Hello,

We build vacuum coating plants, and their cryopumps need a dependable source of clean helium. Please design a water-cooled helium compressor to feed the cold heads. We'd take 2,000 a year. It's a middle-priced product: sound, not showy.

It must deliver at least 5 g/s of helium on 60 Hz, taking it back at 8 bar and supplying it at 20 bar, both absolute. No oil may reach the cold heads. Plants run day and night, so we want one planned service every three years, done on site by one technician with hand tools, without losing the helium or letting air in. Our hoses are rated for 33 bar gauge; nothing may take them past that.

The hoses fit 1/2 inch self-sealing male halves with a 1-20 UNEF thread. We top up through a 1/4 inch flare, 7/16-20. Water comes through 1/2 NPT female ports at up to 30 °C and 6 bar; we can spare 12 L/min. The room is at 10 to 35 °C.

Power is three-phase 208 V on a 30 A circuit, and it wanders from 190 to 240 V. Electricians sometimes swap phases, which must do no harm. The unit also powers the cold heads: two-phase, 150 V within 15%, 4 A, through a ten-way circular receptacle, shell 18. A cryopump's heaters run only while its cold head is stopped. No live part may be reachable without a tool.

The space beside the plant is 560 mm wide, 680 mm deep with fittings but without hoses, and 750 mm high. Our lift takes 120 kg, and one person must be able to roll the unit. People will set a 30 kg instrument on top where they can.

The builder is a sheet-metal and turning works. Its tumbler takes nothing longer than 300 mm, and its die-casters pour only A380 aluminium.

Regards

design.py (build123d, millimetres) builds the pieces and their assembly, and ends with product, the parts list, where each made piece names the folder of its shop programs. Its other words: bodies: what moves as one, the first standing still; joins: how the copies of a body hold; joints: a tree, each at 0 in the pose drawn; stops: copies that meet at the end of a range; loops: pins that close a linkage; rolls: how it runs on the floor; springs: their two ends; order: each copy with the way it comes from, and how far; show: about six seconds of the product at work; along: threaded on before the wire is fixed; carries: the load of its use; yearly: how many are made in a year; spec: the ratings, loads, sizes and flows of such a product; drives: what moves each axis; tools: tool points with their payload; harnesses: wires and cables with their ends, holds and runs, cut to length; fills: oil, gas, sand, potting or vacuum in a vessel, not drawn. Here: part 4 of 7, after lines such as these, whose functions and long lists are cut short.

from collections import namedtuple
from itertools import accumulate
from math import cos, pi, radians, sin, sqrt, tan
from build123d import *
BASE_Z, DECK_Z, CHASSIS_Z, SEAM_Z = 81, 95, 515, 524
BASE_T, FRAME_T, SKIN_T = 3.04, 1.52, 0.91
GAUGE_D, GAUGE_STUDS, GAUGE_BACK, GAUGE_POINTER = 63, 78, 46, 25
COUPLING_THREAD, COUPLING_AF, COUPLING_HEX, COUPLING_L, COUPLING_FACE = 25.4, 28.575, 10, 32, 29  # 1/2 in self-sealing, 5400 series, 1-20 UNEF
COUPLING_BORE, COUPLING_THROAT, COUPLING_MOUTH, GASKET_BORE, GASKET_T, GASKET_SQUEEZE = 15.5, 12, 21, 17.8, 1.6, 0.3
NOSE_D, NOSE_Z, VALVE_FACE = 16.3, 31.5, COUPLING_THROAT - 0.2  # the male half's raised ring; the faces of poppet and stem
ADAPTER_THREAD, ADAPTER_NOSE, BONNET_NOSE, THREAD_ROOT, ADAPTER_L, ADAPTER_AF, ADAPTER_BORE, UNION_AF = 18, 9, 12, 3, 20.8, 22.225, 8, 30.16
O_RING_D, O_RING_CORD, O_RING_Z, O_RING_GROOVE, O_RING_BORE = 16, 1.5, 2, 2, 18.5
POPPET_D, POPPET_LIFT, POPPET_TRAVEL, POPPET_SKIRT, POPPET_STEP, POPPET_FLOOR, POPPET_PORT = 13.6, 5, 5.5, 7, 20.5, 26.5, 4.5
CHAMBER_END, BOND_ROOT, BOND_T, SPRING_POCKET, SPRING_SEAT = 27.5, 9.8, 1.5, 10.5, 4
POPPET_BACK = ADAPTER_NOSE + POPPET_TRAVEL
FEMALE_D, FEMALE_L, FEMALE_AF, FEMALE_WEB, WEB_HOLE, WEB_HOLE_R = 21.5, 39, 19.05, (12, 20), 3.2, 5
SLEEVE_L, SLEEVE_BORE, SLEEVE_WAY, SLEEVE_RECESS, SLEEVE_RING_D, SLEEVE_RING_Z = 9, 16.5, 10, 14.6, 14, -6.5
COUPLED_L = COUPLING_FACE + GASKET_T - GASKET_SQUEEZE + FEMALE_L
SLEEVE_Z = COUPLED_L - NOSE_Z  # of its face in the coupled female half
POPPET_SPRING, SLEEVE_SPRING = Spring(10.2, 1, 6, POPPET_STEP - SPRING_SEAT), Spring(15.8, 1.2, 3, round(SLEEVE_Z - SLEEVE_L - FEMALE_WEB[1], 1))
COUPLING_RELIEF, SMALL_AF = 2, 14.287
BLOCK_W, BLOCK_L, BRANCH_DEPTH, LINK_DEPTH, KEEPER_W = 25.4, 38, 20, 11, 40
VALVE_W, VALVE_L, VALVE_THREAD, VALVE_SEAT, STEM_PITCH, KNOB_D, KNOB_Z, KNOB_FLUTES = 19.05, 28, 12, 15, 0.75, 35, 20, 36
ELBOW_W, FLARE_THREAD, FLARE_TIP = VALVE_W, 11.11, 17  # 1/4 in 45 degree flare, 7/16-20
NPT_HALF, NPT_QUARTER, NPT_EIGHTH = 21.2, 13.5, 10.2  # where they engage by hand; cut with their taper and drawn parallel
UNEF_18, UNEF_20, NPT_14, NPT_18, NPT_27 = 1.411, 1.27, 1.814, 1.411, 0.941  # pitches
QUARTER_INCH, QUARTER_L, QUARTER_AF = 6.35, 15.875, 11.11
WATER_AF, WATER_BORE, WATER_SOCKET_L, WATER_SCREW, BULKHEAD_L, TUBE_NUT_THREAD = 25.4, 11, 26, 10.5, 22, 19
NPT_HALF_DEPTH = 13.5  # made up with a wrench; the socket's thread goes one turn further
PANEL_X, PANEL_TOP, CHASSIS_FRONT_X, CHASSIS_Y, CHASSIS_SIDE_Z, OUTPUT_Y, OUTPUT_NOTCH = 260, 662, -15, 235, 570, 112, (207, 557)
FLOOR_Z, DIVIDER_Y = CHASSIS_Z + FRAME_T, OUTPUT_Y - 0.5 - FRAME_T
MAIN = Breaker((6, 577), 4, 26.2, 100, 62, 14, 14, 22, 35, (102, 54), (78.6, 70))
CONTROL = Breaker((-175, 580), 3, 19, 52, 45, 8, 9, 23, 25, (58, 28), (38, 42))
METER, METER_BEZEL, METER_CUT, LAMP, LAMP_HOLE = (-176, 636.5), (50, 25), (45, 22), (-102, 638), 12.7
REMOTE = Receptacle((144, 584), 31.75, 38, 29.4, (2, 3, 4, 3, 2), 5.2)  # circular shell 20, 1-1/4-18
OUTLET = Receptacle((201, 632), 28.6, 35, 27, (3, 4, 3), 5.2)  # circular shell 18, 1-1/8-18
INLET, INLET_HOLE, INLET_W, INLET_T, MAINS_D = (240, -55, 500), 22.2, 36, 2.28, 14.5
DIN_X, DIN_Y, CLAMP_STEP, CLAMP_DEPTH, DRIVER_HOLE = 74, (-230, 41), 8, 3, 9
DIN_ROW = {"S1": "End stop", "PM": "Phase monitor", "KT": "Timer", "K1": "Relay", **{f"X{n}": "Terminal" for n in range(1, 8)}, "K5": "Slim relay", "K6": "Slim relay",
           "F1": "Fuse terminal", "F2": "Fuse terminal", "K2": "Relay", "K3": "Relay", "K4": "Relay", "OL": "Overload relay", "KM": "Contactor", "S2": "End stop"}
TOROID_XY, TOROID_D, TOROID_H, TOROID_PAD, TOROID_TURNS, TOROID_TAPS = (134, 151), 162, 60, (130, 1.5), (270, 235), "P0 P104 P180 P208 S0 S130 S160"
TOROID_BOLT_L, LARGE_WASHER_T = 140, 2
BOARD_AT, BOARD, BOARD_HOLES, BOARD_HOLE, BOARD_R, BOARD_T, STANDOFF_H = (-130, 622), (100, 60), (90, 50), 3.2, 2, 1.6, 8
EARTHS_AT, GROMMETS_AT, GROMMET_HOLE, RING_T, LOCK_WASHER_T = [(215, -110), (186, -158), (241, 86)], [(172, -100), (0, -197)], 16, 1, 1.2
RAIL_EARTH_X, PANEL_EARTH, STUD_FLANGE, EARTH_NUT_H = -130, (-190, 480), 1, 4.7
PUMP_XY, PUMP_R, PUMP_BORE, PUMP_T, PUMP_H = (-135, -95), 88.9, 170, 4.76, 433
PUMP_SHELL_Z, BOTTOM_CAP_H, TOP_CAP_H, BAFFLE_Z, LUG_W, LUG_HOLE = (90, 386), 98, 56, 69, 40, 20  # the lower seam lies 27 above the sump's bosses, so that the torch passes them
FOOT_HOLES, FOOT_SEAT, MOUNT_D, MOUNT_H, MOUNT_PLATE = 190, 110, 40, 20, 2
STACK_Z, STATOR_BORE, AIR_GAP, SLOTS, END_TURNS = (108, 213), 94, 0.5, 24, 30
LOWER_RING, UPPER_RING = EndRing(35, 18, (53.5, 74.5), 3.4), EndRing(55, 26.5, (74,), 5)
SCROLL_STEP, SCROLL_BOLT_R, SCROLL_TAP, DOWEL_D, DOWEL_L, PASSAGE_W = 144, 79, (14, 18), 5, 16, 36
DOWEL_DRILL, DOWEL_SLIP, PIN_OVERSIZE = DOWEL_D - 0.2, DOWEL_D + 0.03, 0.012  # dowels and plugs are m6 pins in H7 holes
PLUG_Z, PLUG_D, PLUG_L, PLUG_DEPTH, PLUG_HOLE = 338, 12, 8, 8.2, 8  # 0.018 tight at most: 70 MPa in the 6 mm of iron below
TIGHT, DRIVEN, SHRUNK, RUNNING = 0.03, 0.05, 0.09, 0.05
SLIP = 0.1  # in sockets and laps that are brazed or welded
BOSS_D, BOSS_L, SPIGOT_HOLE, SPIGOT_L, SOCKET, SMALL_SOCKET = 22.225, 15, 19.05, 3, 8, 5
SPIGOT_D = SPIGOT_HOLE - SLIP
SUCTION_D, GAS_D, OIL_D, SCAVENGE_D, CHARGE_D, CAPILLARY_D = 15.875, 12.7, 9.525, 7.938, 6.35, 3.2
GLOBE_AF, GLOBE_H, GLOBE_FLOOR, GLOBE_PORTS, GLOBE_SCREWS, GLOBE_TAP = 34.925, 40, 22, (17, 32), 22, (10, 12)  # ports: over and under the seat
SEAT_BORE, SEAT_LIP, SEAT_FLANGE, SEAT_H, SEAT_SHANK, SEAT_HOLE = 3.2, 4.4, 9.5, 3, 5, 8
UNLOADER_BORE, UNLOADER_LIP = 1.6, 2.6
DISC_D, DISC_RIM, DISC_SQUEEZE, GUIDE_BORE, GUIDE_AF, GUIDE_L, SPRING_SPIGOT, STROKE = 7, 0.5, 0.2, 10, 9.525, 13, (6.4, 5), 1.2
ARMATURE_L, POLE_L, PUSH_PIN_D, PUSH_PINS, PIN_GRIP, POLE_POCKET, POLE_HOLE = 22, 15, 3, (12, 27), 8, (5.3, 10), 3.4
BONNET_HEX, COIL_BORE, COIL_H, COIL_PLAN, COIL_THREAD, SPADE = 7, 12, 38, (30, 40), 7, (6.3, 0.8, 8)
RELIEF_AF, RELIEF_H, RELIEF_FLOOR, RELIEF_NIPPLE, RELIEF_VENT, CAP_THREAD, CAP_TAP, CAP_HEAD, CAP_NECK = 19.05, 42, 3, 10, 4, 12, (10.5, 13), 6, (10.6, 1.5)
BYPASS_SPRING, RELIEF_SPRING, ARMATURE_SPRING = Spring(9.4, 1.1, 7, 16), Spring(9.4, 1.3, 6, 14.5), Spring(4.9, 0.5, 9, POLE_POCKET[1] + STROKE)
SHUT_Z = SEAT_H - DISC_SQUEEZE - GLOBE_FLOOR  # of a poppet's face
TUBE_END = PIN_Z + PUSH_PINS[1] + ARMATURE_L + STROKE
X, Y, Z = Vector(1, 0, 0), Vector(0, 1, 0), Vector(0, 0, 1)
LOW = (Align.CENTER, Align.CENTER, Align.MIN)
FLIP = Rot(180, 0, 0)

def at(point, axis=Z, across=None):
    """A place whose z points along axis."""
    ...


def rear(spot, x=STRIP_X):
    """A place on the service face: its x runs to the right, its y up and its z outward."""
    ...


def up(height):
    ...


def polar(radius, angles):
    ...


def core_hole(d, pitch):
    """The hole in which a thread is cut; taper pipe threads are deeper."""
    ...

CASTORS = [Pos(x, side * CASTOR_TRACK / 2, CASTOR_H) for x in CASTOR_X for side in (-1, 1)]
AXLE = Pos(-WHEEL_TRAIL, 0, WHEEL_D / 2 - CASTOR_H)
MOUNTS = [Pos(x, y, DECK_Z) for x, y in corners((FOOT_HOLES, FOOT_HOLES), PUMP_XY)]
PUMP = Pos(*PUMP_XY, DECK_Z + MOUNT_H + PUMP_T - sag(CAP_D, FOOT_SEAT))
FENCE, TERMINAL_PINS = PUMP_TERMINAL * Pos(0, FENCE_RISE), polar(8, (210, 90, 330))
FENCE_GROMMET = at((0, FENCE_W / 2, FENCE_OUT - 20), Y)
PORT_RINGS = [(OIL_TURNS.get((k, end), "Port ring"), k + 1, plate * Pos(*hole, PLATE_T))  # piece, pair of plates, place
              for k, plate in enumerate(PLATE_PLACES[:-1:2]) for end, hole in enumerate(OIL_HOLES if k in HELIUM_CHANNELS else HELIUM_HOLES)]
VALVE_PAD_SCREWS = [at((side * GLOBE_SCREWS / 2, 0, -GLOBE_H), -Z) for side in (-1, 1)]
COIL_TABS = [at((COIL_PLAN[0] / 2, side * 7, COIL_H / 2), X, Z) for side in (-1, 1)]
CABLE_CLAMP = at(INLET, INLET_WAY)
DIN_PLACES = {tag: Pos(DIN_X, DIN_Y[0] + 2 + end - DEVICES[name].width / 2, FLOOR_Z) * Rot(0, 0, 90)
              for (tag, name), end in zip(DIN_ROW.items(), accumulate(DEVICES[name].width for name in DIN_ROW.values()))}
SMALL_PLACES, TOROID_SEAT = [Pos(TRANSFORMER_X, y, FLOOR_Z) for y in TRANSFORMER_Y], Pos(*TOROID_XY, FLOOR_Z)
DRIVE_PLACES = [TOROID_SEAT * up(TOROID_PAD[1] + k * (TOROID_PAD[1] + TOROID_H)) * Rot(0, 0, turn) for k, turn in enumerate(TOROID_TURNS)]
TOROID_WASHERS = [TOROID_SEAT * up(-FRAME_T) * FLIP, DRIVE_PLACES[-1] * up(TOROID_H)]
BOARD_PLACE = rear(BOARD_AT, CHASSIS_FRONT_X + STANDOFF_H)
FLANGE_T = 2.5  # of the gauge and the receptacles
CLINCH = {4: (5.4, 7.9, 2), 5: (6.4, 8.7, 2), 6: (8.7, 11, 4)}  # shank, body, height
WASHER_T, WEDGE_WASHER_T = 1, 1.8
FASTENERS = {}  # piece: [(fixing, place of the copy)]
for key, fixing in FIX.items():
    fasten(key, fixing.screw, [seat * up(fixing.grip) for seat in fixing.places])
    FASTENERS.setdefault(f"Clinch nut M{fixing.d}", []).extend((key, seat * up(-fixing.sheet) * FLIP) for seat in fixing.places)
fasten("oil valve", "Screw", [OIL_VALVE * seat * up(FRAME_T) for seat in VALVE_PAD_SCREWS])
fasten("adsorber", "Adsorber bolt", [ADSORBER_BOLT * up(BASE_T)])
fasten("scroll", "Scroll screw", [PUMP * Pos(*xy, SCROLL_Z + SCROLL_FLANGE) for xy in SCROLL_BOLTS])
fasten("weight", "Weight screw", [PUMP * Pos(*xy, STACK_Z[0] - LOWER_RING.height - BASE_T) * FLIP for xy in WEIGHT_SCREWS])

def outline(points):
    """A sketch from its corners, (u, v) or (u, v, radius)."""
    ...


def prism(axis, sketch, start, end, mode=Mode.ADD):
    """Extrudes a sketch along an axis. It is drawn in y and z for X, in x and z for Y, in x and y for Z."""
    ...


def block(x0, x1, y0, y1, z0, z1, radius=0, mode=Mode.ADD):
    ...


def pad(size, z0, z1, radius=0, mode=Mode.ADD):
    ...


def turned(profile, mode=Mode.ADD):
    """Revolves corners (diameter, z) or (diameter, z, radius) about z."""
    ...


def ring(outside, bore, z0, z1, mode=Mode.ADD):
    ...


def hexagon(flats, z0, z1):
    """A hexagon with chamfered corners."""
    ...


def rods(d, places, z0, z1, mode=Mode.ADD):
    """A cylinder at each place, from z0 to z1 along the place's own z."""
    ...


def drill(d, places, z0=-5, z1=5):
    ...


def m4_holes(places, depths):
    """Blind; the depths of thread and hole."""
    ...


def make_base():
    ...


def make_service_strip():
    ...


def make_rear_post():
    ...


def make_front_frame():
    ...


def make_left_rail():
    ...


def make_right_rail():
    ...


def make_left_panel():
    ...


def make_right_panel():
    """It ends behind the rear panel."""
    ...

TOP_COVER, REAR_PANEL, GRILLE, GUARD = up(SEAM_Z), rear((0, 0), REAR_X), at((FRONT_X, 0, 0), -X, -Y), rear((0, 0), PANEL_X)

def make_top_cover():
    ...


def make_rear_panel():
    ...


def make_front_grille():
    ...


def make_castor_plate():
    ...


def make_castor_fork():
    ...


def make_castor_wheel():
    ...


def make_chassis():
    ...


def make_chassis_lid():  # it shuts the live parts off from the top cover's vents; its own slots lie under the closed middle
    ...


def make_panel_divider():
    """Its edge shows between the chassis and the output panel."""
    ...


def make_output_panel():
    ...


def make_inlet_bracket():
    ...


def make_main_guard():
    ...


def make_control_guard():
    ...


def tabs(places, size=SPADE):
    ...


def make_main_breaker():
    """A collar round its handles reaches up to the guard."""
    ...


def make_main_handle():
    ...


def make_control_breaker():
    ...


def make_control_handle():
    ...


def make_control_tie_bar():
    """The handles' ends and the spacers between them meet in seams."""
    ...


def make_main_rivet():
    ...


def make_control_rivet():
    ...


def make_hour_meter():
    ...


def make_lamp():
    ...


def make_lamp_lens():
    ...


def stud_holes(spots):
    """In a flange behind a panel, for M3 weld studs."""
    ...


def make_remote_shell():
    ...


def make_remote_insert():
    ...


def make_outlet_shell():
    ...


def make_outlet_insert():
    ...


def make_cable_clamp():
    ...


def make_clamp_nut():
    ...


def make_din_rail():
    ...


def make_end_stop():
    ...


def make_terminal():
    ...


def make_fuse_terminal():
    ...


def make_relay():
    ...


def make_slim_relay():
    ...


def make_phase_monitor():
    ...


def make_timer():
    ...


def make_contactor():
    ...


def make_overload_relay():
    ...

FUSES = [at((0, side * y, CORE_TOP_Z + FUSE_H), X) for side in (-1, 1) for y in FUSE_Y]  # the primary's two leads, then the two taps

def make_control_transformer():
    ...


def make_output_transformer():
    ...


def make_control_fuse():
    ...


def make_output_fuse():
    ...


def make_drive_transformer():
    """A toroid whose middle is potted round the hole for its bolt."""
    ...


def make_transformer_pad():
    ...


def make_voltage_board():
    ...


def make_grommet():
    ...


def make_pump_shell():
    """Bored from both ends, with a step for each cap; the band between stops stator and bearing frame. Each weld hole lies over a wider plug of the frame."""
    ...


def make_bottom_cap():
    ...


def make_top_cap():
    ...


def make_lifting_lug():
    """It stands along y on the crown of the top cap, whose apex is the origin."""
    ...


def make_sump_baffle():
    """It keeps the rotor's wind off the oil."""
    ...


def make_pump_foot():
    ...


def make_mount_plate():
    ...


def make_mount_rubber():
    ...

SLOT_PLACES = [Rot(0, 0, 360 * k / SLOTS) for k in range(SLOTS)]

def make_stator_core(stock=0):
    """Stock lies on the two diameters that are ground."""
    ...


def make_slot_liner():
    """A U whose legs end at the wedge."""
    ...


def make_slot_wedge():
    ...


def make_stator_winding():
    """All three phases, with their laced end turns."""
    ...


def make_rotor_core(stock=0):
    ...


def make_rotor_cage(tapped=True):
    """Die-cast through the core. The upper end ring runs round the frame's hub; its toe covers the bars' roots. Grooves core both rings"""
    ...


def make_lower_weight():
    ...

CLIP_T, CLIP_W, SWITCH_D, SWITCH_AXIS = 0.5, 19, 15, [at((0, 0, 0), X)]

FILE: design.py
def switch_tabs(tube):
    return [at((tube / 2 + 11, 0, side * 5), X) for side in (-1, 1)]


def thermal_switch(tube):
    """A snap disc whose saddle sits on its clip; the tube runs along z."""
    with BuildPart() as switch:
        rods(SWITCH_D, SWITCH_AXIS, tube / 2 - 1, tube / 2 + 11)
        drill(tube + 2 * CLIP_T, [(0, 0)], -CLIP_W, CLIP_W)
        tabs(switch_tabs(tube))
    return switch.part


def switch_clip(tube):
    with BuildPart() as clip:
        rods(SWITCH_D + 2 * CLIP_T, SWITCH_AXIS, tube / 2 - 1, tube / 2 + 4)
        drill(SWITCH_D, SWITCH_AXIS, 0, tube)
        ring(tube + 2 * CLIP_T, 0, -CLIP_W / 2, CLIP_W / 2)
        drill(tube - 0.08, [(0, 0)], -CLIP_W, CLIP_W)
        block(-tube, -0.25 * tube, -tube, tube, -CLIP_W, CLIP_W, mode=Mode.SUBTRACT)
    return clip.part


def make_gas_thermal_switch():
    return thermal_switch(GAS_D)


def make_gas_switch_clip():
    return switch_clip(GAS_D)


def make_oil_thermal_switch():
    return thermal_switch(OIL_D)


def make_oil_switch_clip():
    return switch_clip(OIL_D)


# ---------------------------------------------------------------- self-sealing couplings; z = 0 is the back of the body
# The male half's ring seals on the female half's sleeve first. It then pushes the sleeve back, while the fixed stem opens the poppet, until the halves bottom.
POPPET_PORTS = [at(way * (POPPET_D / 2) + Z * (POPPET_FLOOR - 2.6), way) for way in (X, Y)]
FEMALE_COLLAR, FEMALE_FLATS, UNION_SCREW = (COUPLED_L - COUPLING_L - 3, COUPLED_L - COUPLING_L), (FEMALE_WEB[0] + 0.5, FEMALE_WEB[1] - 0.5), (16, 2.8)
WEB_HOLES = [Pos(*spot, FEMALE_WEB[0]) * FLIP for spot in polar(WEB_HOLE_R, range(30, 360, 60))]
PIN_SCREW, PIN_NECK, PIN_FACE, SPANNER_HOLE = (FEMALE_WEB[0] + 0.5, FEMALE_WEB[1] - 1.1), 3, SLEEVE_Z + POPPET_LIFT, (1.5, 1.2)  # of the stem
SPANNER_HOLES = [Pos(0, side * 2.5, PIN_FACE) for side in (-1, 1)]


def port_screw(nose):
    return THREAD_ROOT + 0.4, nose + 0.3


def adapter_port(nose):
    """The seal bore and M18 x 1 for a nose of that length."""
    return [(0, 0), (O_RING_BORE + 0.8, 0), (O_RING_BORE, 0.7), (O_RING_BORE, THREAD_ROOT), *((ADAPTER_THREAD, z) for z in port_screw(nose))]


def chamber_mouth(nose):
    end = port_screw(nose)[1]
    return [*adapter_port(nose), *((core_hole(ADAPTER_THREAD, 1), end + run_out) for run_out in (0, 1.5)), (COUPLING_BORE, end + 2.3)]


def on_cone(d, proud=0):
    """A corner on the poppet's 45 degree seat."""
    return d, CHAMBER_END + (COUPLING_BORE - d) / 2 + proud


BOND_Z = on_cone(POPPET_D)[1], on_cone(POPPET_D, BOND_T)[1]


def make_coupling_body():
    neck, start = COUPLING_THREAD - COUPLING_RELIEF, COUPLING_HEX + COUPLING_RELIEF
    with BuildPart() as body:
        hexagon(COUPLING_AF, 0, COUPLING_HEX)
        turned([(0, COUPLING_HEX), (neck, COUPLING_HEX), (neck, start), (COUPLING_THREAD, start), (COUPLING_THREAD, COUPLING_L - 1), (COUPLING_THREAD - 2, COUPLING_L),
                (COUPLING_MOUTH, COUPLING_L), (COUPLING_MOUTH, COUPLING_FACE), (NOSE_D, COUPLING_FACE), (NOSE_D, NOSE_Z), (0, NOSE_Z)])
        turned([*chamber_mouth(ADAPTER_NOSE), on_cone(COUPLING_BORE), on_cone(COUPLING_THROAT), (COUPLING_THROAT, NOSE_Z), (0, NOSE_Z)], Mode.SUBTRACT)
    return body.part


def make_female_body(milled=True):  # flats for a 3/4 in spanner
    (back, floor), (low, high), lip = FEMALE_WEB, FEMALE_COLLAR, COUPLING_MOUTH - 0.2
    with BuildPart() as body:
        turned([(0, 0), (FEMALE_D, 0), (FEMALE_D, low), (23.8, low), (23.8, high), (lip, high), (lip, FEMALE_L),
                (SLEEVE_BORE + 0.8, FEMALE_L), (SLEEVE_BORE, FEMALE_L - 0.7), (SLEEVE_BORE, floor), (0, floor)])
        turned([*chamber_mouth(ADAPTER_NOSE), (COUPLING_BORE, back), (4, back), (4, floor), (0, floor)], Mode.SUBTRACT)
        if milled:
            drill(WEB_HOLE, WEB_HOLES, back - floor, 0)
            for side in (-1, 1):
                block(*sorted((side * FEMALE_AF / 2, side * FEMALE_D)), -FEMALE_D, FEMALE_D, *FEMALE_FLATS, mode=Mode.SUBTRACT)
    return body.part


def make_coupling_stem():  # M4, done up with a pin spanner; the cone under its head is the sleeve's seat
    (tip, end), floor, d, land = PIN_SCREW, FEMALE_WEB[1], 4.5, BOND_T - (VALVE_FACE - SLEEVE_WAY) / 2
    with BuildPart() as stem:
        turned([(0, tip), (PIN_NECK, tip), (4, tip + 0.5), (4, end), (PIN_NECK, end), (PIN_NECK, floor), (6.4, floor), (6.4, floor + 1.5), (d, floor + 3),
                (d, PIN_FACE - land - (VALVE_FACE - d) / 2), (VALVE_FACE, PIN_FACE - land), (VALVE_FACE, PIN_FACE), (0, PIN_FACE)])
        drill(SPANNER_HOLE[0], SPANNER_HOLES, -SPANNER_HOLE[1], 0)
    return stem.part


def make_coupling_sleeve():  # z = 0 is its face
    d = SLEEVE_BORE - SLIP
    with BuildPart() as sleeve:
        turned([(SLEEVE_WAY, -SLEEVE_L), (d, -SLEEVE_L), (d, 0), (SLEEVE_RECESS, 0), (SLEEVE_RECESS, -BOND_T), (SLEEVE_WAY, -BOND_T)])
        ring(SLEEVE_BORE, SLEEVE_RING_D, SLEEVE_RING_Z - O_RING_GROOVE / 2, SLEEVE_RING_Z + O_RING_GROOVE / 2, Mode.SUBTRACT)
    return sleeve.part


def make_sleeve_seal():  # vulcanised into the sleeve; it stands proud of the face and of the stem's cone
    seat = GASKET_SQUEEZE - BOND_T
    with BuildPart() as seal:
        turned([(SLEEVE_WAY, -BOND_T), (SLEEVE_RECESS, -BOND_T), (SLEEVE_RECESS, 0), (SLEEVE_RECESS - 0.6, GASKET_SQUEEZE), (VALVE_FACE + 0.8, GASKET_SQUEEZE),
                (VALVE_FACE, seat + (VALVE_FACE - SLEEVE_WAY) / 2), (SLEEVE_WAY, seat)])
    return seal.part


def make_union_nut():  # for a 1-3/16 in spanner
    (mouth, end), minor = UNION_SCREW, core_hole(COUPLING_THREAD, UNEF_20)
    with BuildPart() as union:
        hexagon(UNION_AF, -3, mouth)
        turned([(0, -3), (21.7, -3), (21.7, 0), (minor, 0), (minor, end), (COUPLING_THREAD, end), (COUPLING_THREAD, mouth), (0, mouth)], Mode.SUBTRACT)
    return union.part


def adapter_nose(start, tip=ADAPTER_NOSE):
    """A land, the groove for an O-ring, and M18 x 1 to its end."""
    land, root, wall = O_RING_BORE - SLIP, THREAD_ROOT, O_RING_Z - O_RING_GROOVE / 2
    turned([(0, start), (land, start), (land, wall), (O_RING_D, wall), (O_RING_D, root), (ADAPTER_THREAD, root), (ADAPTER_THREAD, tip - 0.7), (ADAPTER_THREAD - 1.4, tip), (0, tip)])


def gas_way(length):
    """From the braze socket to the pocket of the poppet's spring."""
    for d, start, end in ((GAS_D + SLIP, -length, SOCKET - length), (ADAPTER_BORE, -length, SPRING_SEAT), (SPRING_POCKET, SPRING_SEAT, ADAPTER_NOSE)):
        drill(d, [(0, 0)], start, end)


def make_coupling_adapter():
    with BuildPart() as adapter:
        hexagon(ADAPTER_AF, -8, 0)
        turned([(0, -ADAPTER_L), (SPIGOT_D, -ADAPTER_L), (SPIGOT_D, SPIGOT_L - ADAPTER_L), (21, SPIGOT_L - ADAPTER_L), (21, -8), (0, -8)])  # its shoulder sits on the vessel
        adapter_nose(0)
        gas_way(ADAPTER_L)
    return adapter.part


PORT_DRILLS = {OIL_D: (9.6, SOCKET, 6), CHARGE_D: (6.5, SMALL_SOCKET, 3), CAPILLARY_D: (3.3, SMALL_SOCKET, 2)}  # socket, its depth, and passage
SIDE_PORTS = {  # depth under z = 0, way and tube
    "Return block": [(BRANCH_DEPTH, X, CHARGE_D), (BRANCH_DEPTH, Y, CAPILLARY_D)],
    "Valve body": [(BRANCH_DEPTH, -Y, CHARGE_D), (LINK_DEPTH, Y, CHARGE_D)],
    "Charge elbow": [(LINK_DEPTH, -Y, CHARGE_D)],
    "Globe body": [(GLOBE_PORTS[0], -Y, OIL_D), (GLOBE_PORTS[1], Y, OIL_D)],
}


def side_ports(piece, width):
    """Braze sockets in the flats of a body, drilled on to its axis."""
    for depth, way, tube in SIDE_PORTS[piece]:
        socket_d, sunk, passage = PORT_DRILLS[tube]
        port, floor = at((0, 0, -depth), way), width / 2 - sunk
        drill(socket_d, [port], floor, width)
        with Locations(port * up(floor) * FLIP):
            Cone(socket_d / 2, 0, 0.3 * socket_d, align=LOW, mode=Mode.SUBTRACT)
        drill(passage, [port], 0, width)


def make_return_block():
    with BuildPart() as body:
        pad((BLOCK_W, BLOCK_W), -BLOCK_L, -FRAME_T)
        adapter_nose(-FRAME_T)
        gas_way(BLOCK_L)
        side_ports("Return block", BLOCK_W)
    return body.part


def make_block_keeper():  # it takes the spanner's torque from the return block
    with BuildPart() as keeper:
        pad((KEEPER_W, KEEPER_W), 0, BASE_T, 4)
        pad((BLOCK_W + 0.5, BLOCK_W + 0.5), 0, BASE_T, mode=Mode.SUBTRACT)
    return keeper.part


def make_poppet(drilled=True):
    """Its face lies flush with the body's ring, and the edge behind its seal stops it on the cone. The gas passes round the head and through the hollow back."""
    (low, high), guide_d, skirt = BOND_Z, COUPLING_BORE - SLIP, POPPET_BACK + POPPET_SKIRT
    with BuildPart() as poppet:
        turned([(0, POPPET_FLOOR), (ADAPTER_BORE, POPPET_FLOOR), (ADAPTER_BORE, POPPET_STEP), (SPRING_POCKET, POPPET_STEP), (SPRING_POCKET, POPPET_BACK), (guide_d, POPPET_BACK),
                (guide_d, skirt - 0.5), (POPPET_D, skirt), (POPPET_D, low), (BOND_ROOT, low), (BOND_ROOT, high), (VALVE_FACE, high), (VALVE_FACE, NOSE_Z), (0, NOSE_Z)])
        if drilled:
            drill(POPPET_PORT, POPPET_PORTS, -POPPET_D, 0)
    return poppet.part


def make_poppet_seal():  # vulcanised into the poppet's groove
    low, high = BOND_Z
    with BuildPart() as seal:
        turned([(BOND_ROOT, low), (POPPET_D, low), on_cone(POPPET_D - 0.3, GASKET_SQUEEZE), on_cone(COUPLING_THROAT, GASKET_SQUEEZE), (VALVE_FACE, high), (BOND_ROOT, high)])
    return seal.part


def coil_spring(size):
    with BuildPart() as spring:
        ring(size.d, size.d - 2 * size.wire, 0, size.length)
    return spring.part


def make_poppet_spring():
    return coil_spring(POPPET_SPRING)


def make_coupled_spring():  # the same spring behind an open poppet
    return coil_spring(POPPET_SPRING._replace(length=POPPET_SPRING.length - POPPET_LIFT))


def make_sleeve_spring():
    return coil_spring(SLEEVE_SPRING)


def make_coupling_gasket():
    with BuildPart() as gasket:
        ring(COUPLING_MOUTH + SLIP, GASKET_BORE, 0, GASKET_T)
    return gasket.part


def o_ring(bore, cord):
    with BuildPart() as seal:
        Torus((bore + cord) / 2, cord / 2)
    return seal.part


def make_o_ring():
    return o_ring(O_RING_D, O_RING_CORD)


def make_sleeve_ring():
    return o_ring(SLEEVE_RING_D, O_RING_CORD)


# ---------------------------------------------------------------- solenoid, bypass and relief valves
SEAT_DRILL, GUIDE_DRILL, PIN_DRILL, PIN_HOLE = SEAT_HOLE - 0.2, GUIDE_BORE - 0.2, PUSH_PIN_D - 0.2, PUSH_PIN_D - 0.02
SEAT_DEPTH, PIN_DEPTH, REAMER_SHORT, GLOBE_SUMP = SEAT_SHANK + 1, PIN_GRIP + 1.5, 0.5, -GLOBE_PORTS[1] - 4
BONNET_END, TUBE_TOP = SHUT_Z + GUIDE_L + BYPASS_SPRING.length, BONNET_HEX + COIL_H + COIL_THREAD - 2


def seat_hole(floor, end):
    """Reamed for the seat, and drilled on to the end."""
    return [(SEAT_HOLE, floor), (SEAT_HOLE, floor - SEAT_DEPTH), (SEAT_DRILL, floor - SEAT_DEPTH), (SEAT_DRILL, end), (0, end)]


def make_globe_body(drilled=True):
    """One body for both solenoid valves and the bypass. It is brazed into its line before the seals go in."""
    with BuildPart() as body:
        hexagon(GLOBE_AF, -GLOBE_H, 0)
        turned([*((d, -z) for d, z in chamber_mouth(BONNET_NOSE)), (COUPLING_BORE, -GLOBE_FLOOR), *seat_hole(-GLOBE_FLOOR, GLOBE_SUMP)], Mode.SUBTRACT)
        if drilled:
            side_ports("Globe body", GLOBE_AF)
            m4_holes(VALVE_PAD_SCREWS, GLOBE_TAP)
    return body.part


def valve_seat(bore, lip):
    shank_d = SEAT_HOLE - SLIP
    with BuildPart() as seat:
        turned([(bore, -SEAT_SHANK), (shank_d - 0.6, -SEAT_SHANK), (shank_d, 0.8 - SEAT_SHANK), (shank_d, 0), (SEAT_FLANGE, 0), (SEAT_FLANGE, SEAT_H / 2),
                (lip + 1, SEAT_H / 2), (lip, SEAT_H), (bore, SEAT_H)])
    return seat.part


def make_valve_seat():
    return valve_seat(SEAT_BORE, SEAT_LIP)


def make_unloader_seat():
    """So small that the coil holds it shut against three times the running pressure."""
    return valve_seat(UNLOADER_BORE, UNLOADER_LIP)


def guide(length, *spigot):
    """Hexagon bar with its corners turned to slide in the guide bore; the flats vent the room behind it."""
    d = GUIDE_BORE - SLIP
    turned([(0, 0), (d - 0.6, 0), (d, 0.8), (d, length - 0.8), (d - 0.6, length), *spigot, (0, spigot[-1][1] if spigot else length)])
    prism(Z, outline(polar(GUIDE_AF / sqrt(3), range(0, 360, 60))), 0, 2 * length, Mode.INTERSECT)


def make_valve_poppet():
    d, top = SPRING_SPIGOT[0], GUIDE_L + SPRING_SPIGOT[1]
    with BuildPart() as poppet:
        guide(GUIDE_L, (d, GUIDE_L), (d, top - 0.5), (d - 1, top))
        drill(DISC_D, [(0, 0)], 0, GASKET_T)
        turned([(DISC_D - 2 * DISC_RIM, 0), (DISC_D - 2 * DISC_RIM, -DISC_RIM), (DISC_D + 1.3, -DISC_RIM), (GUIDE_BORE - SLIP - 0.6, 0)])  # the rim that keeps the disc in
        for bore, depth in ((PIN_HOLE, PIN_GRIP), (PIN_DRILL, PIN_DEPTH)):
            drill(bore, [up(top)], -depth, 0)
    return poppet.part


def make_seat_disc():
    with BuildPart() as disc:
        ring(DISC_D + SLIP, 0, 0, GASKET_T)
    return disc.part


def armature(pin):
    with BuildPart() as part:
        guide(ARMATURE_L)
        ring(PUSH_PIN_D, 0, -pin, 0)
    return part.part


def make_pull_armature():
    return armature(PUSH_PINS[0])


def make_push_armature():
    return armature(PUSH_PINS[1])


def make_pole_piece():
    """The spring's pocket faces the armature. Over the armature it makes a valve that opens with current, under it one that shuts."""
    with BuildPart() as pole:
        turned([(POLE_HOLE, 0), (GUIDE_BORE - 1, 0), (GUIDE_BORE, 1), (GUIDE_BORE, POLE_L), (POLE_HOLE, POLE_L)])
        drill(POLE_POCKET[0], [up(POLE_L)], -POLE_POCKET[1], 0)
    return pole.part


def bonnet(d, top, end):
    """It screws into the globe body; its reamed bore guides poppet and armature."""
    with BuildPart() as part:
        adapter_nose(0, BONNET_NOSE)
        mirror(about=Plane.XY, mode=Mode.REPLACE)
        hexagon(ADAPTER_AF, 0, BONNET_HEX)
        turned([(0, BONNET_HEX), (d, BONNET_HEX), (d, top - 0.8), (d - 1.6, top), (0, top)])
        for bore, reach in ((GUIDE_BORE, end - REAMER_SHORT), (GUIDE_DRILL, end)):
            drill(bore, [(0, 0)], -BONNET_NOSE, reach)
    return part.part


def make_armature_tube():
    return bonnet(COIL_BORE, TUBE_TOP, TUBE_END)


def make_bypass_bonnet():
    return bonnet(16, BONNET_END + 4, BONNET_END)


def make_solenoid_coil():
    with BuildPart() as coil:
        pad(COIL_PLAN, 0, COIL_H, 5)
        drill(COIL_BORE + 2 * SLIP, [(0, 0)], 0, COIL_H)
        tabs(COIL_TABS)
    return coil.part


RELIEF_VENT_AT = at((0, RELIEF_AF / 2, RELIEF_FLOOR + SEAT_H), Y)
CAP_TIP = round(RELIEF_FLOOR + SEAT_H - DISC_SQUEEZE + GUIDE_L + RELIEF_SPRING.length - RELIEF_H, 1)
CAPSULE = (26, 36)  # of the pressure switch: diameter and height
CAPSULE_TABS = [Pos(0, side * 5, CAPSULE[1]) for side in (-1, 1)]


def make_relief_body():  # 1/4 NPT
    foot, minor, (tapped_to, drilled_to), reamed_to = -RELIEF_NIPPLE - 2, core_hole(CAP_THREAD, 1), (RELIEF_H - depth for depth in CAP_TAP), RELIEF_FLOOR + REAMER_SHORT
    with BuildPart() as body:
        hexagon(RELIEF_AF, 0, RELIEF_H)
        turned([(0, 0), (NPT_QUARTER, 0), (NPT_QUARTER, foot + 1), (NPT_QUARTER - 2, foot), (0, foot)])
        turned([(0, RELIEF_H), (CAP_THREAD, RELIEF_H), (CAP_THREAD, tapped_to), (minor, tapped_to), (minor, drilled_to), (GUIDE_BORE, drilled_to), (GUIDE_BORE, reamed_to),
                (GUIDE_DRILL, reamed_to), (GUIDE_DRILL, RELIEF_FLOOR), *seat_hole(RELIEF_FLOOR, foot)], Mode.SUBTRACT)
        drill(RELIEF_VENT, [RELIEF_VENT_AT], -RELIEF_AF, 0)
    return body.part


def make_relief_cap():
    """It screws home on the body, at z = 0, so that the setting can't be raised: the spring is picked for it on the test bench."""
    neck, width = CAP_NECK
    with BuildPart() as cap:
        hexagon(RELIEF_AF, 0, CAP_HEAD)
        turned([(0, 0), (neck, 0), (neck, -width), (CAP_THREAD, -width), (CAP_THREAD, CAP_TIP + 0.7), (CAP_THREAD - 1.4, CAP_TIP), (0, CAP_TIP)])
    return cap.part


def make_pressure_switch():  # 1/4 NPT
    foot = -RELIEF_NIPPLE - 2
    with BuildPart() as switch:
        turned([(0, 0), (NPT_QUARTER, 0), (NPT_QUARTER, foot + 1), (NPT_QUARTER - 2, foot), (0, foot)])
        hexagon(RELIEF_AF, 0, 9)
        turned([(0, 9), (CAPSULE[0], 9, 2), (*CAPSULE, 2), (0, CAPSULE[1])])
        tabs(CAPSULE_TABS)
    return switch.part


def make_bypass_spring():
    return coil_spring(BYPASS_SPRING)


def make_relief_spring():
    return coil_spring(RELIEF_SPRING)


def make_armature_spring():
    return coil_spring(ARMATURE_SPRING)


# ---------------------------------------------------------------- fittings of the service strip; z = 0 is the strip's face
BONNET_TOP, PACKING_Z, PACKING_D, GLAND_SCREW, GLAND_HOLE, SEAT_D, FLARE_BORE = 14, (8, 16), 8, (6, 14.4), 5, 4, 4.5


def make_valve_body():
    minor = core_hole(6, STEM_PITCH)
    with BuildPart() as body:
        pad((VALVE_W, VALVE_W), -VALVE_L, -FRAME_T)
        ring(VALVE_THREAD, 0, -FRAME_T, BONNET_TOP)
        turned([(0, -BRANCH_DEPTH - 2), (SEAT_D, -BRANCH_DEPTH - 2), (SEAT_D, -VALVE_SEAT), (minor, -VALVE_SEAT), (minor, -6), (6, -6), (6, PACKING_Z[0]),
                (PACKING_D, PACKING_Z[0]), (PACKING_D, BONNET_TOP), (0, BONNET_TOP)], Mode.SUBTRACT)
        side_ports("Valve body", VALVE_W)
    return body.part


STEM_D, STEM_FLAT, STEM_TOP, STEM_SHOULDER, SET_SCREW_Z = 4.7, 1.8, 31, PACKING_Z[0] - 2 * STEM_PITCH, 23


def make_valve_stem():
    with BuildPart() as stem:
        turned([(0, -VALVE_SEAT - 2), (SEAT_D - 1, -VALVE_SEAT - 2), (SEAT_D + 0.3, 0.6 - VALVE_SEAT), (SEAT_D + 0.3, -4), (5, -4), (6, -3.5),
                (6, STEM_SHOULDER), (STEM_D, STEM_SHOULDER), (STEM_D, STEM_TOP), (0, STEM_TOP)])
        block(-STEM_D, STEM_D, -STEM_D, -STEM_FLAT, KNOB_Z, STEM_TOP, mode=Mode.SUBTRACT)
    return stem.part


def make_valve_packing():
    with BuildPart() as packing:
        ring(PACKING_D, STEM_D, *PACKING_Z)
    return packing.part


def make_packing_nut():
    (mouth, end), minor = GLAND_SCREW, core_hole(VALVE_THREAD, 1)
    with BuildPart() as gland:
        hexagon(SMALL_AF, mouth, 18)
        turned([(0, mouth), (VALVE_THREAD, mouth), (VALVE_THREAD, end), (minor, end), (minor, PACKING_Z[1]), (GLAND_HOLE, PACKING_Z[1]), (GLAND_HOLE, 18), (0, 18)], Mode.SUBTRACT)
    return gland.part


def make_valve_washer():
    return washer(VALVE_THREAD + 0.3, 22, WASHER_T)


def make_valve_nut():
    return nut(VALVE_THREAD, 15, 3)


def make_valve_knob():
    with BuildPart() as knob:
        turned([(STEM_D + RUNNING, KNOB_Z), (17, KNOB_Z), (19, 27), (KNOB_D, 27, 1), (KNOB_D, 36, 1.5), (24, 36), (23, 35.4), (0, 35.4), (0, STEM_TOP), (STEM_D + RUNNING, STEM_TOP)])
        drill(1.6, polar(KNOB_D / 2 + 0.2, [360 * k / KNOB_FLUTES for k in range(KNOB_FLUTES)]), 26, 37)
        drill(3, [at((0, 0, SET_SCREW_Z), -Y)], 0, 12)
    return knob.part


def flare(root):
    turned([(0, root), (FLARE_THREAD, root), (FLARE_THREAD, FLARE_TIP - 4), (9.2, FLARE_TIP - 3), (9.2, FLARE_TIP - 2), (5.2, FLARE_TIP), (0, FLARE_TIP)])


def make_charge_elbow():
    with BuildPart() as elbow:
        pad((ELBOW_W, ELBOW_W), -LINK_DEPTH - 7, -FRAME_T)
        flare(-FRAME_T)
        drill(FLARE_BORE, [(0, 0)], -LINK_DEPTH - 2, FLARE_TIP)
        side_ports("Charge elbow", ELBOW_W)
    return elbow.part


def make_charge_nut():
    return nut(FLARE_THREAD, 15.9, 4)


def make_charge_cap():
    with BuildPart() as cap:
        hexagon(SMALL_AF, 6, 18)
        turned([(0, 18), (13.5, 18), (12.5, 24, 4), (0, 24.5)])
        turned([(0, 6), (FLARE_THREAD, 6), (FLARE_THREAD, FLARE_TIP - 2), (9.2, FLARE_TIP - 2), (3.2, FLARE_TIP + 1), (0, FLARE_TIP + 1)], Mode.SUBTRACT)
    return cap.part


DIAL_Z, DIAL_D, POINTER_Z, GAUGE_SWEEP, GAUGE_TICKS = -9, GAUGE_D - 4.5, -7, 270, 29

DIAL_T, SPINDLE_L, GAUGE_NECK = 0.6, 8, (GAUGE_D - 3, 0.5)


def make_gauge_case():
    neck, rim = GAUGE_NECK
    with BuildPart() as case:
        turned([(0, -GAUGE_BACK), (NPT_EIGHTH, -GAUGE_BACK), (NPT_EIGHTH, -28), (GAUGE_D, -28, 3), (GAUGE_D, -FRAME_T), (neck, -FRAME_T), (neck, rim), (0, rim)])
        pad((14, 14), -36, -28)
        pad((14, GAUGE_STUDS + 10), -FRAME_T - FLANGE_T, -FRAME_T, 5)
        ring(DIAL_D, 0, DIAL_Z - DIAL_T, rim, Mode.SUBTRACT)
        stud_holes([(0, side * GAUGE_STUDS / 2) for side in (-1, 1)])
        drill(2.05, [(0, 0)], POINTER_Z - SPINDLE_L - 0.1, DIAL_Z)
    return case.part


def make_gauge_dial():
    with BuildPart() as dial:
        ring(DIAL_D, 2.05, DIAL_Z - DIAL_T, DIAL_Z)
        with BuildSketch(Plane.XY.offset(DIAL_Z)):
            for count, length in ((GAUGE_TICKS, 3), (8, 6)):
                with PolarLocations((DIAL_D - length) / 2 - 2, count, 90 - GAUGE_SWEEP / 2, GAUGE_SWEEP, endpoint=True):
                    Rectangle(length, 0.6)
        extrude(amount=-0.3, mode=Mode.SUBTRACT)
    return dial.part


def make_gauge_pointer():
    with BuildPart() as pointer:
        prism(Z, outline([(-2, -9), (2, -9), (0.3, 24), (-0.3, 24)]), 0, 0.6)
        turned([(0, -SPINDLE_L), (2, -SPINDLE_L), (2, 0), (7, 0), (7, 1), (0, 1)])
    return pointer.part


def make_gauge_window():
    neck, rim = GAUGE_NECK
    with BuildPart() as lens:
        turned([(neck, -FRAME_T), (GAUGE_D, -FRAME_T), (GAUGE_D, rim + 1.5, 1), (0, rim + 1.5), (0, rim), (neck, rim)])
    return lens.part


def make_gauge_adapter():  # 1/8 NPT; z = 0 is the end of the gauge's stem
    minor = core_hole(NPT_EIGHTH, NPT_27)
    with BuildPart() as adapter:
        hexagon(SMALL_AF, -6, 8)
        ring(8, 0, -6 - SMALL_SOCKET, -6)
        turned([(0, -6 - SMALL_SOCKET), (CAPILLARY_D + SLIP, -6 - SMALL_SOCKET), (CAPILLARY_D + SLIP, -6), (2, -6), (2, -3), (minor, -3), (minor, -1),
                (NPT_EIGHTH, -1), (NPT_EIGHTH, 8), (0, 8)], Mode.SUBTRACT)
    return adapter.part


def make_water_bulkhead():
    with BuildPart() as bulkhead:
        hexagon(WATER_AF, -10, -FRAME_T)
        ring(17, 0, -BULKHEAD_L, -10)
        adapter_nose(-FRAME_T)
        drill(WATER_BORE, [(0, 0)], -BULKHEAD_L, ADAPTER_NOSE)
        drill(GAS_D + SLIP, [(0, 0)], -BULKHEAD_L, SOCKET - BULKHEAD_L)
    return bulkhead.part


def make_water_socket():
    """1/2 NPT female. It clamps the strip on the bulkhead's straight thread, which an O-ring seals."""
    minor = core_hole(NPT_HALF, NPT_14)
    with BuildPart() as port:
        hexagon(WATER_AF, 0, WATER_SOCKET_L)
        turned([*adapter_port(ADAPTER_NOSE), (minor, port_screw(ADAPTER_NOSE)[1]), (minor, WATER_SCREW), (NPT_HALF, WATER_SCREW), (NPT_HALF, WATER_SOCKET_L), (0, WATER_SOCKET_L)], Mode.SUBTRACT)
    return port.part


def make_inlet_adapter():
    """z = 0 is the mouth of the socket."""
    with BuildPart() as adapter:
        turned([(0, -NPT_HALF_DEPTH), (NPT_HALF, -NPT_HALF_DEPTH), (NPT_HALF, 7), (TUBE_NUT_THREAD, 7), (TUBE_NUT_THREAD, 26), (TUBE_NUT_THREAD - 2, 27), (0, 27)])
        hexagon(23.8, 7, 14)
        turned([(0, -NPT_HALF_DEPTH), (10.5, -NPT_HALF_DEPTH), (10.5, 15), (12.9, 15), (12.9, 27), (0, 27)], Mode.SUBTRACT)
    return adapter.part


def make_outlet_adapter():
    return make_inlet_adapter()


def make_water_tube_nut():
    with BuildPart() as gland:
        hexagon(22.2, 19, 39)
        turned([(0, 17), (24.5, 17), (24.5, 20), (21, 20), (21, 40), (19, 42), (0, 42)])
        turned([(0, 17), (TUBE_NUT_THREAD, 17), (TUBE_NUT_THREAD, 33), (13, 38), (13, 42), (0, 42)], Mode.SUBTRACT)
    return gland.part


# ---------------------------------------------------------------- standard fasteners
def shank(d, length):
    turned([(0, 0), (d, 0), (d, 0.12 * d - length), (0.78 * d, -length), (0, -length)])


def pan_screw(d, length, head, height):
    with BuildPart() as screw:
        turned([(0, 0), (head, 0), (head, height, 0.6 * height), (0, height)])
        shank(d, length)
        for size in ((0.55 * head, 0.12 * head), (0.12 * head, 0.55 * head)):
            pad(size, 0.4 * height, height, mode=Mode.SUBTRACT)
    return screw.part


def cap_screw(d, length, head, key):
    with BuildPart() as screw:
        turned([(0, 0), (head, 0), (head, 0.9 * d), (0.9 * head, d), (0, d)])
        shank(d, length)
        prism(Z, outline(polar(key / sqrt(3), range(0, 360, 60))), 0.45 * d, d, Mode.SUBTRACT)
    return screw.part


def nut(d, flats, height, insert=0):
    """insert: the height of a collar with a nylon locking ring."""
    with BuildPart() as part:
        hexagon(flats, 0, height)
        if insert:
            turned([(0, height), (0.94 * flats, height), (0.8 * flats, height + insert), (0, height + insert)])
        drill(d, [(0, 0)], 0, height + insert)
    return part.part


def washer(bore, outside, thickness):
    with BuildPart() as part:
        ring(outside, bore, 0, thickness)
    return part.part


def clinch_nut(d):
    neck, body, height = CLINCH[d]
    with BuildPart() as part:
        turned([(d, -0.9), (neck, -0.9), (neck, 0), (body, 0), (body, height), (d, height)])
    return part.part


def make_screw():
    return pan_screw(4, 10, 8, 3.1)


def make_long_screw():
    return pan_screw(4, 16, 8, 3.1)


def make_clip_screw():
    return pan_screw(5, 8, 9.5, 3.7)


def make_small_screw():
    return pan_screw(3, 6, 5.6, 2.4)


def make_lid_screw():
    return pan_screw(3.5, 9.5, 6.6, 2.9)


def make_scroll_screw():
    return cap_screw(6, 25, 10, 5)


def make_weight_screw():
    return cap_screw(4, 12, 7, 3)


def grub_screw(d, length, key):
    with BuildPart() as screw:
        turned([(0, 0), (d, 0), (d, 0.05 * d - length), (0.9 * d, -length), (0, -length)])
        prism(Z, outline(polar(key / sqrt(3), range(0, 360, 60))), -0.39 * length, 0, Mode.SUBTRACT)
    return screw.part


def make_set_screw():
    return grub_screw(3, 6, 1.5)


def hexagon_bolt(d, length, flats, head=4):
    with BuildPart() as bolt:
        hexagon(flats, 0, head)
        shank(d, length)
    return bolt.part


def make_bolt():
    return hexagon_bolt(6, 12, 10)


def make_transformer_bolt():
    return hexagon_bolt(8, TOROID_BOLT_L, 13, 5.3)


def make_large_washer():
    return washer(8.4, 24, LARGE_WASHER_T)


def make_adsorber_bolt():  # 1/4-20 x 5/8, for a 7/16 in spanner
    return hexagon_bolt(QUARTER_INCH, QUARTER_L, QUARTER_AF)


def make_adsorber_nut():
    return nut(QUARTER_INCH, QUARTER_AF, 5.6)


def make_nut_m3():
    return nut(3, 5.5, 2.4)


def make_nut_m5():
    return nut(5, 8, EARTH_NUT_H)


def make_nut_m6():
    return nut(6, 10, 5.2, 1.8)


def make_nut_m8():
    return nut(8, 13, 6.8, 2.4)


def make_washer():
    return washer(4.3, 12, WASHER_T)


def make_clinch_nut_m4():
    return clinch_nut(4)


def make_clinch_nut_m5():
    return clinch_nut(5)


def make_clinch_nut_m6():
    return clinch_nut(6)


def make_standoff():
    return washer(3, 4.2, STANDOFF_H)


def weld_stud(d, length):
    with BuildPart() as stud:
        turned([(0, 0), (d + 1.5, 0), (d + 1.5, STUD_FLANGE), (d, STUD_FLANGE), (d, length - 0.4), (d - 0.7, length), (0, length)])
    return stud.part


def make_weld_stud():
    return weld_stud(3, 8)


def make_panel_stud():
    return weld_stud(5, 16)


def make_castor_stud():
    return washer(0, 6, 14)


def make_cooler_stud():
    return washer(0, 6, 12)


def make_earth_stud():
    return washer(0, 5, 12)


def toothed_washer(d, height):
    with BuildPart() as lock:
        ring(2 * d, d + 0.3, 0, height)
        with PolarLocations(d, 8):
            Box(0.56 * d, 0.28 * d, 3 * height, mode=Mode.SUBTRACT)
    return lock.part


def make_lock_washer():
    return toothed_washer(5, LOCK_WASHER_T)


def make_toothed_washer():
    return toothed_washer(4, WASHER_T)


def make_wedge_washer_m4():  # the pair as one ring
    return washer(4.4, 7.6, WEDGE_WASHER_T)


def make_wedge_washer_m6():  # the pair as one ring
    return washer(6.5, 10.8, WEDGE_WASHER_T)


def make_dowel():
    return washer(0, DOWEL_D + PIN_OVERSIZE, DOWEL_L)


def make_frame_plug():
    return washer(0, PLUG_D + PIN_OVERSIZE, PLUG_L)


# ---------------------------------------------------------------- assembly
def each(piece, places):
    return [place * piece for place in places]


def fastened(piece):
    return [place for key, place in FASTENERS[piece]]


def in_pack(piece):
    return [place for name, pair, place in PORT_RINGS if name == piece]


def on_rail(piece):
    return [DIN_PLACES[tag] for tag, name in DIN_ROW.items() if name == piece]


if __name__ == "__main__":
    assembly = Compound(children=[
        Location() * make_base(),  # Base-1
        Location() * make_service_strip(),  # Service strip-1
        Location() * make_rear_post(),  # Rear post-1
        Location() * make_front_frame(),  # Front frame-1
        Location() * make_left_rail(),  # Left rail-1
        Location() * make_right_rail(),  # Right rail-1
        Location() * make_left_panel(),  # Left panel-1
        Location() * make_right_panel(),  # Right panel-1
        TOP_COVER * make_top_cover(),  # Top cover-1
        REAR_PANEL * make_rear_panel(),  # Rear panel-1
        GRILLE * make_front_grille(),  # Front grille-1
        *each(make_castor_plate(), CASTORS),  # Castor plate
        *each(make_castor_fork(), CASTORS),  # Castor fork
        *each(make_castor_wheel(), [castor * AXLE * Rot(90, 0, 0) for castor in CASTORS]),  # Castor wheel
        Location() * make_chassis(),  # Chassis-1
        Location() * make_chassis_lid(),  # Chassis lid-1
        at((PANEL_X, DIVIDER_Y, FLOOR_Z), Y, -X) * make_panel_divider(),  # Panel divider-1
        Location() * make_output_panel(),  # Output panel-1
        Location() * make_inlet_bracket(),  # Inlet bracket-1
        GUARD * make_main_guard(),  # Main guard-1
        GUARD * make_control_guard(),  # Control guard-1
        rear(MAIN.at, PANEL_X) * make_main_breaker(),  # Main breaker-1
        rear(MAIN.at, PANEL_X - MAIN.pivot) * Rot(MAIN.throw, 0, 0) * make_main_handle(),  # Main handle-1
        rear(MAIN.at, PANEL_X - MAIN.pivot) * Rot(MAIN.throw, 0, 0) * make_main_rivet(),  # Main rivet-1
        rear(CONTROL.at, PANEL_X) * make_control_breaker(),  # Control breaker-1
        rear(CONTROL.at, PANEL_X - CONTROL.pivot) * Rot(-CONTROL.throw, 0, 0) * make_control_handle(),  # Control handle-1
        rear(CONTROL.at, PANEL_X - CONTROL.pivot) * Rot(-CONTROL.throw, 0, 0) * make_control_tie_bar(),  # Control tie bar-1
        rear(CONTROL.at, PANEL_X - CONTROL.pivot) * Rot(-CONTROL.throw, 0, 0) * make_control_rivet(),  # Control rivet-1
        rear(METER, PANEL_X) * make_hour_meter(),  # Hour meter-1
        rear(LAMP, PANEL_X) * make_lamp(),  # Lamp-1
        rear(LAMP, PANEL_X) * make_lamp_lens(),  # Lamp lens-1
        rear(REMOTE.at, PANEL_X) * make_remote_shell(),  # Remote shell-1
        rear(REMOTE.at, PANEL_X) * make_remote_insert(),  # Remote insert-1
        rear(OUTLET.at, PANEL_X) * make_outlet_shell(),  # Outlet shell-1
        rear(OUTLET.at, PANEL_X) * make_outlet_insert(),  # Outlet insert-1
        CABLE_CLAMP * make_cable_clamp(),  # Cable clamp-1
        CABLE_CLAMP * up(-INLET_T) * FLIP * make_clamp_nut(),  # Clamp nut-1
        Pos(DIN_X, 0, FLOOR_Z) * make_din_rail(),  # DIN rail-1
        *each(make_end_stop(), on_rail("End stop")),  # End stop
        *each(make_terminal(), on_rail("Terminal")),  # Terminal
        *each(make_fuse_terminal(), on_rail("Fuse terminal")),  # Fuse terminal
        *each(make_relay(), on_rail("Relay")),  # Relay
        *each(make_slim_relay(), on_rail("Slim relay")),  # Slim relay
        *each(make_phase_monitor(), on_rail("Phase monitor")),  # Phase monitor
        *each(make_timer(), on_rail("Timer")),  # Timer
        *each(make_contactor(), on_rail("Contactor")),  # Contactor
        *each(make_overload_relay(), on_rail("Overload relay")),  # Overload relay
        SMALL_PLACES[0] * make_control_transformer(),  # Control transformer-1
        *each(make_control_fuse(), [SMALL_PLACES[0] * fuse for fuse in FUSES]),  # Control fuse
        SMALL_PLACES[1] * make_output_transformer(),  # Output transformer-1
        *each(make_output_fuse(), [SMALL_PLACES[1] * fuse for fuse in FUSES]),  # Output fuse
        *each(make_drive_transformer(), DRIVE_PLACES),  # Drive transformer
        *each(make_transformer_pad(), [place * up(-TOROID_PAD[1]) for place in DRIVE_PLACES]),  # Transformer pad
        *each(make_large_washer(), TOROID_WASHERS),  # Large washer
        TOROID_WASHERS[0] * up(LARGE_WASHER_T) * make_transformer_bolt(),  # Transformer bolt-1
        BOARD_PLACE * make_voltage_board(),  # Voltage board-1
        *each(make_grommet(), [*(Pos(*spot, FLOOR_Z) for spot in GROMMETS_AT), FENCE * FENCE_GROMMET]),  # Grommet
        PUMP * up(PUMP_SHELL_Z[0]) * make_pump_shell(),  # Pump shell-1
        PUMP * make_bottom_cap(),  # Bottom cap-1
        PUMP * up(PUMP_H) * FLIP * make_top_cap(),  # Top cap-1
        PUMP * at((0, PUMP_T / 2, PUMP_H), -Y) * make_lifting_lug(),  # Lifting lug-1
        PUMP * up(BAFFLE_Z) * make_sump_baffle(),  # Sump baffle-1
        Pos(*PUMP_XY, DECK_Z + MOUNT_H) * make_pump_foot(),  # Pump foot-1
        *each(make_mount_plate(), [*MOUNTS, *(mount * up(MOUNT_H) * FLIP for mount in MOUNTS)]),  # Mount plate
        *each(make_mount_rubber(), MOUNTS),  # Mount rubber
        PUMP * up(STACK_Z[0]) * make_stator_core(),  # Stator core-1
        *each(make_slot_liner(), [PUMP * up(STACK_Z[0]) * slot for slot in SLOT_PLACES]),  # Slot liner
        *each(make_slot_wedge(), [PUMP * up(STACK_Z[0]) * slot for slot in SLOT_PLACES]),  # Slot wedge
        PUMP * up(STACK_Z[0]) * make_stator_winding(),  # Stator winding-1
        PUMP * up(STACK_Z[0]) * make_rotor_core(),  # Rotor core-1
        PUMP * up(STACK_Z[0]) * make_rotor_cage(),  # Rotor cage-1
        PUMP * up(STACK_Z[0] - LOWER_RING.height - BASE_T) * make_lower_weight(),  # Lower weight-1
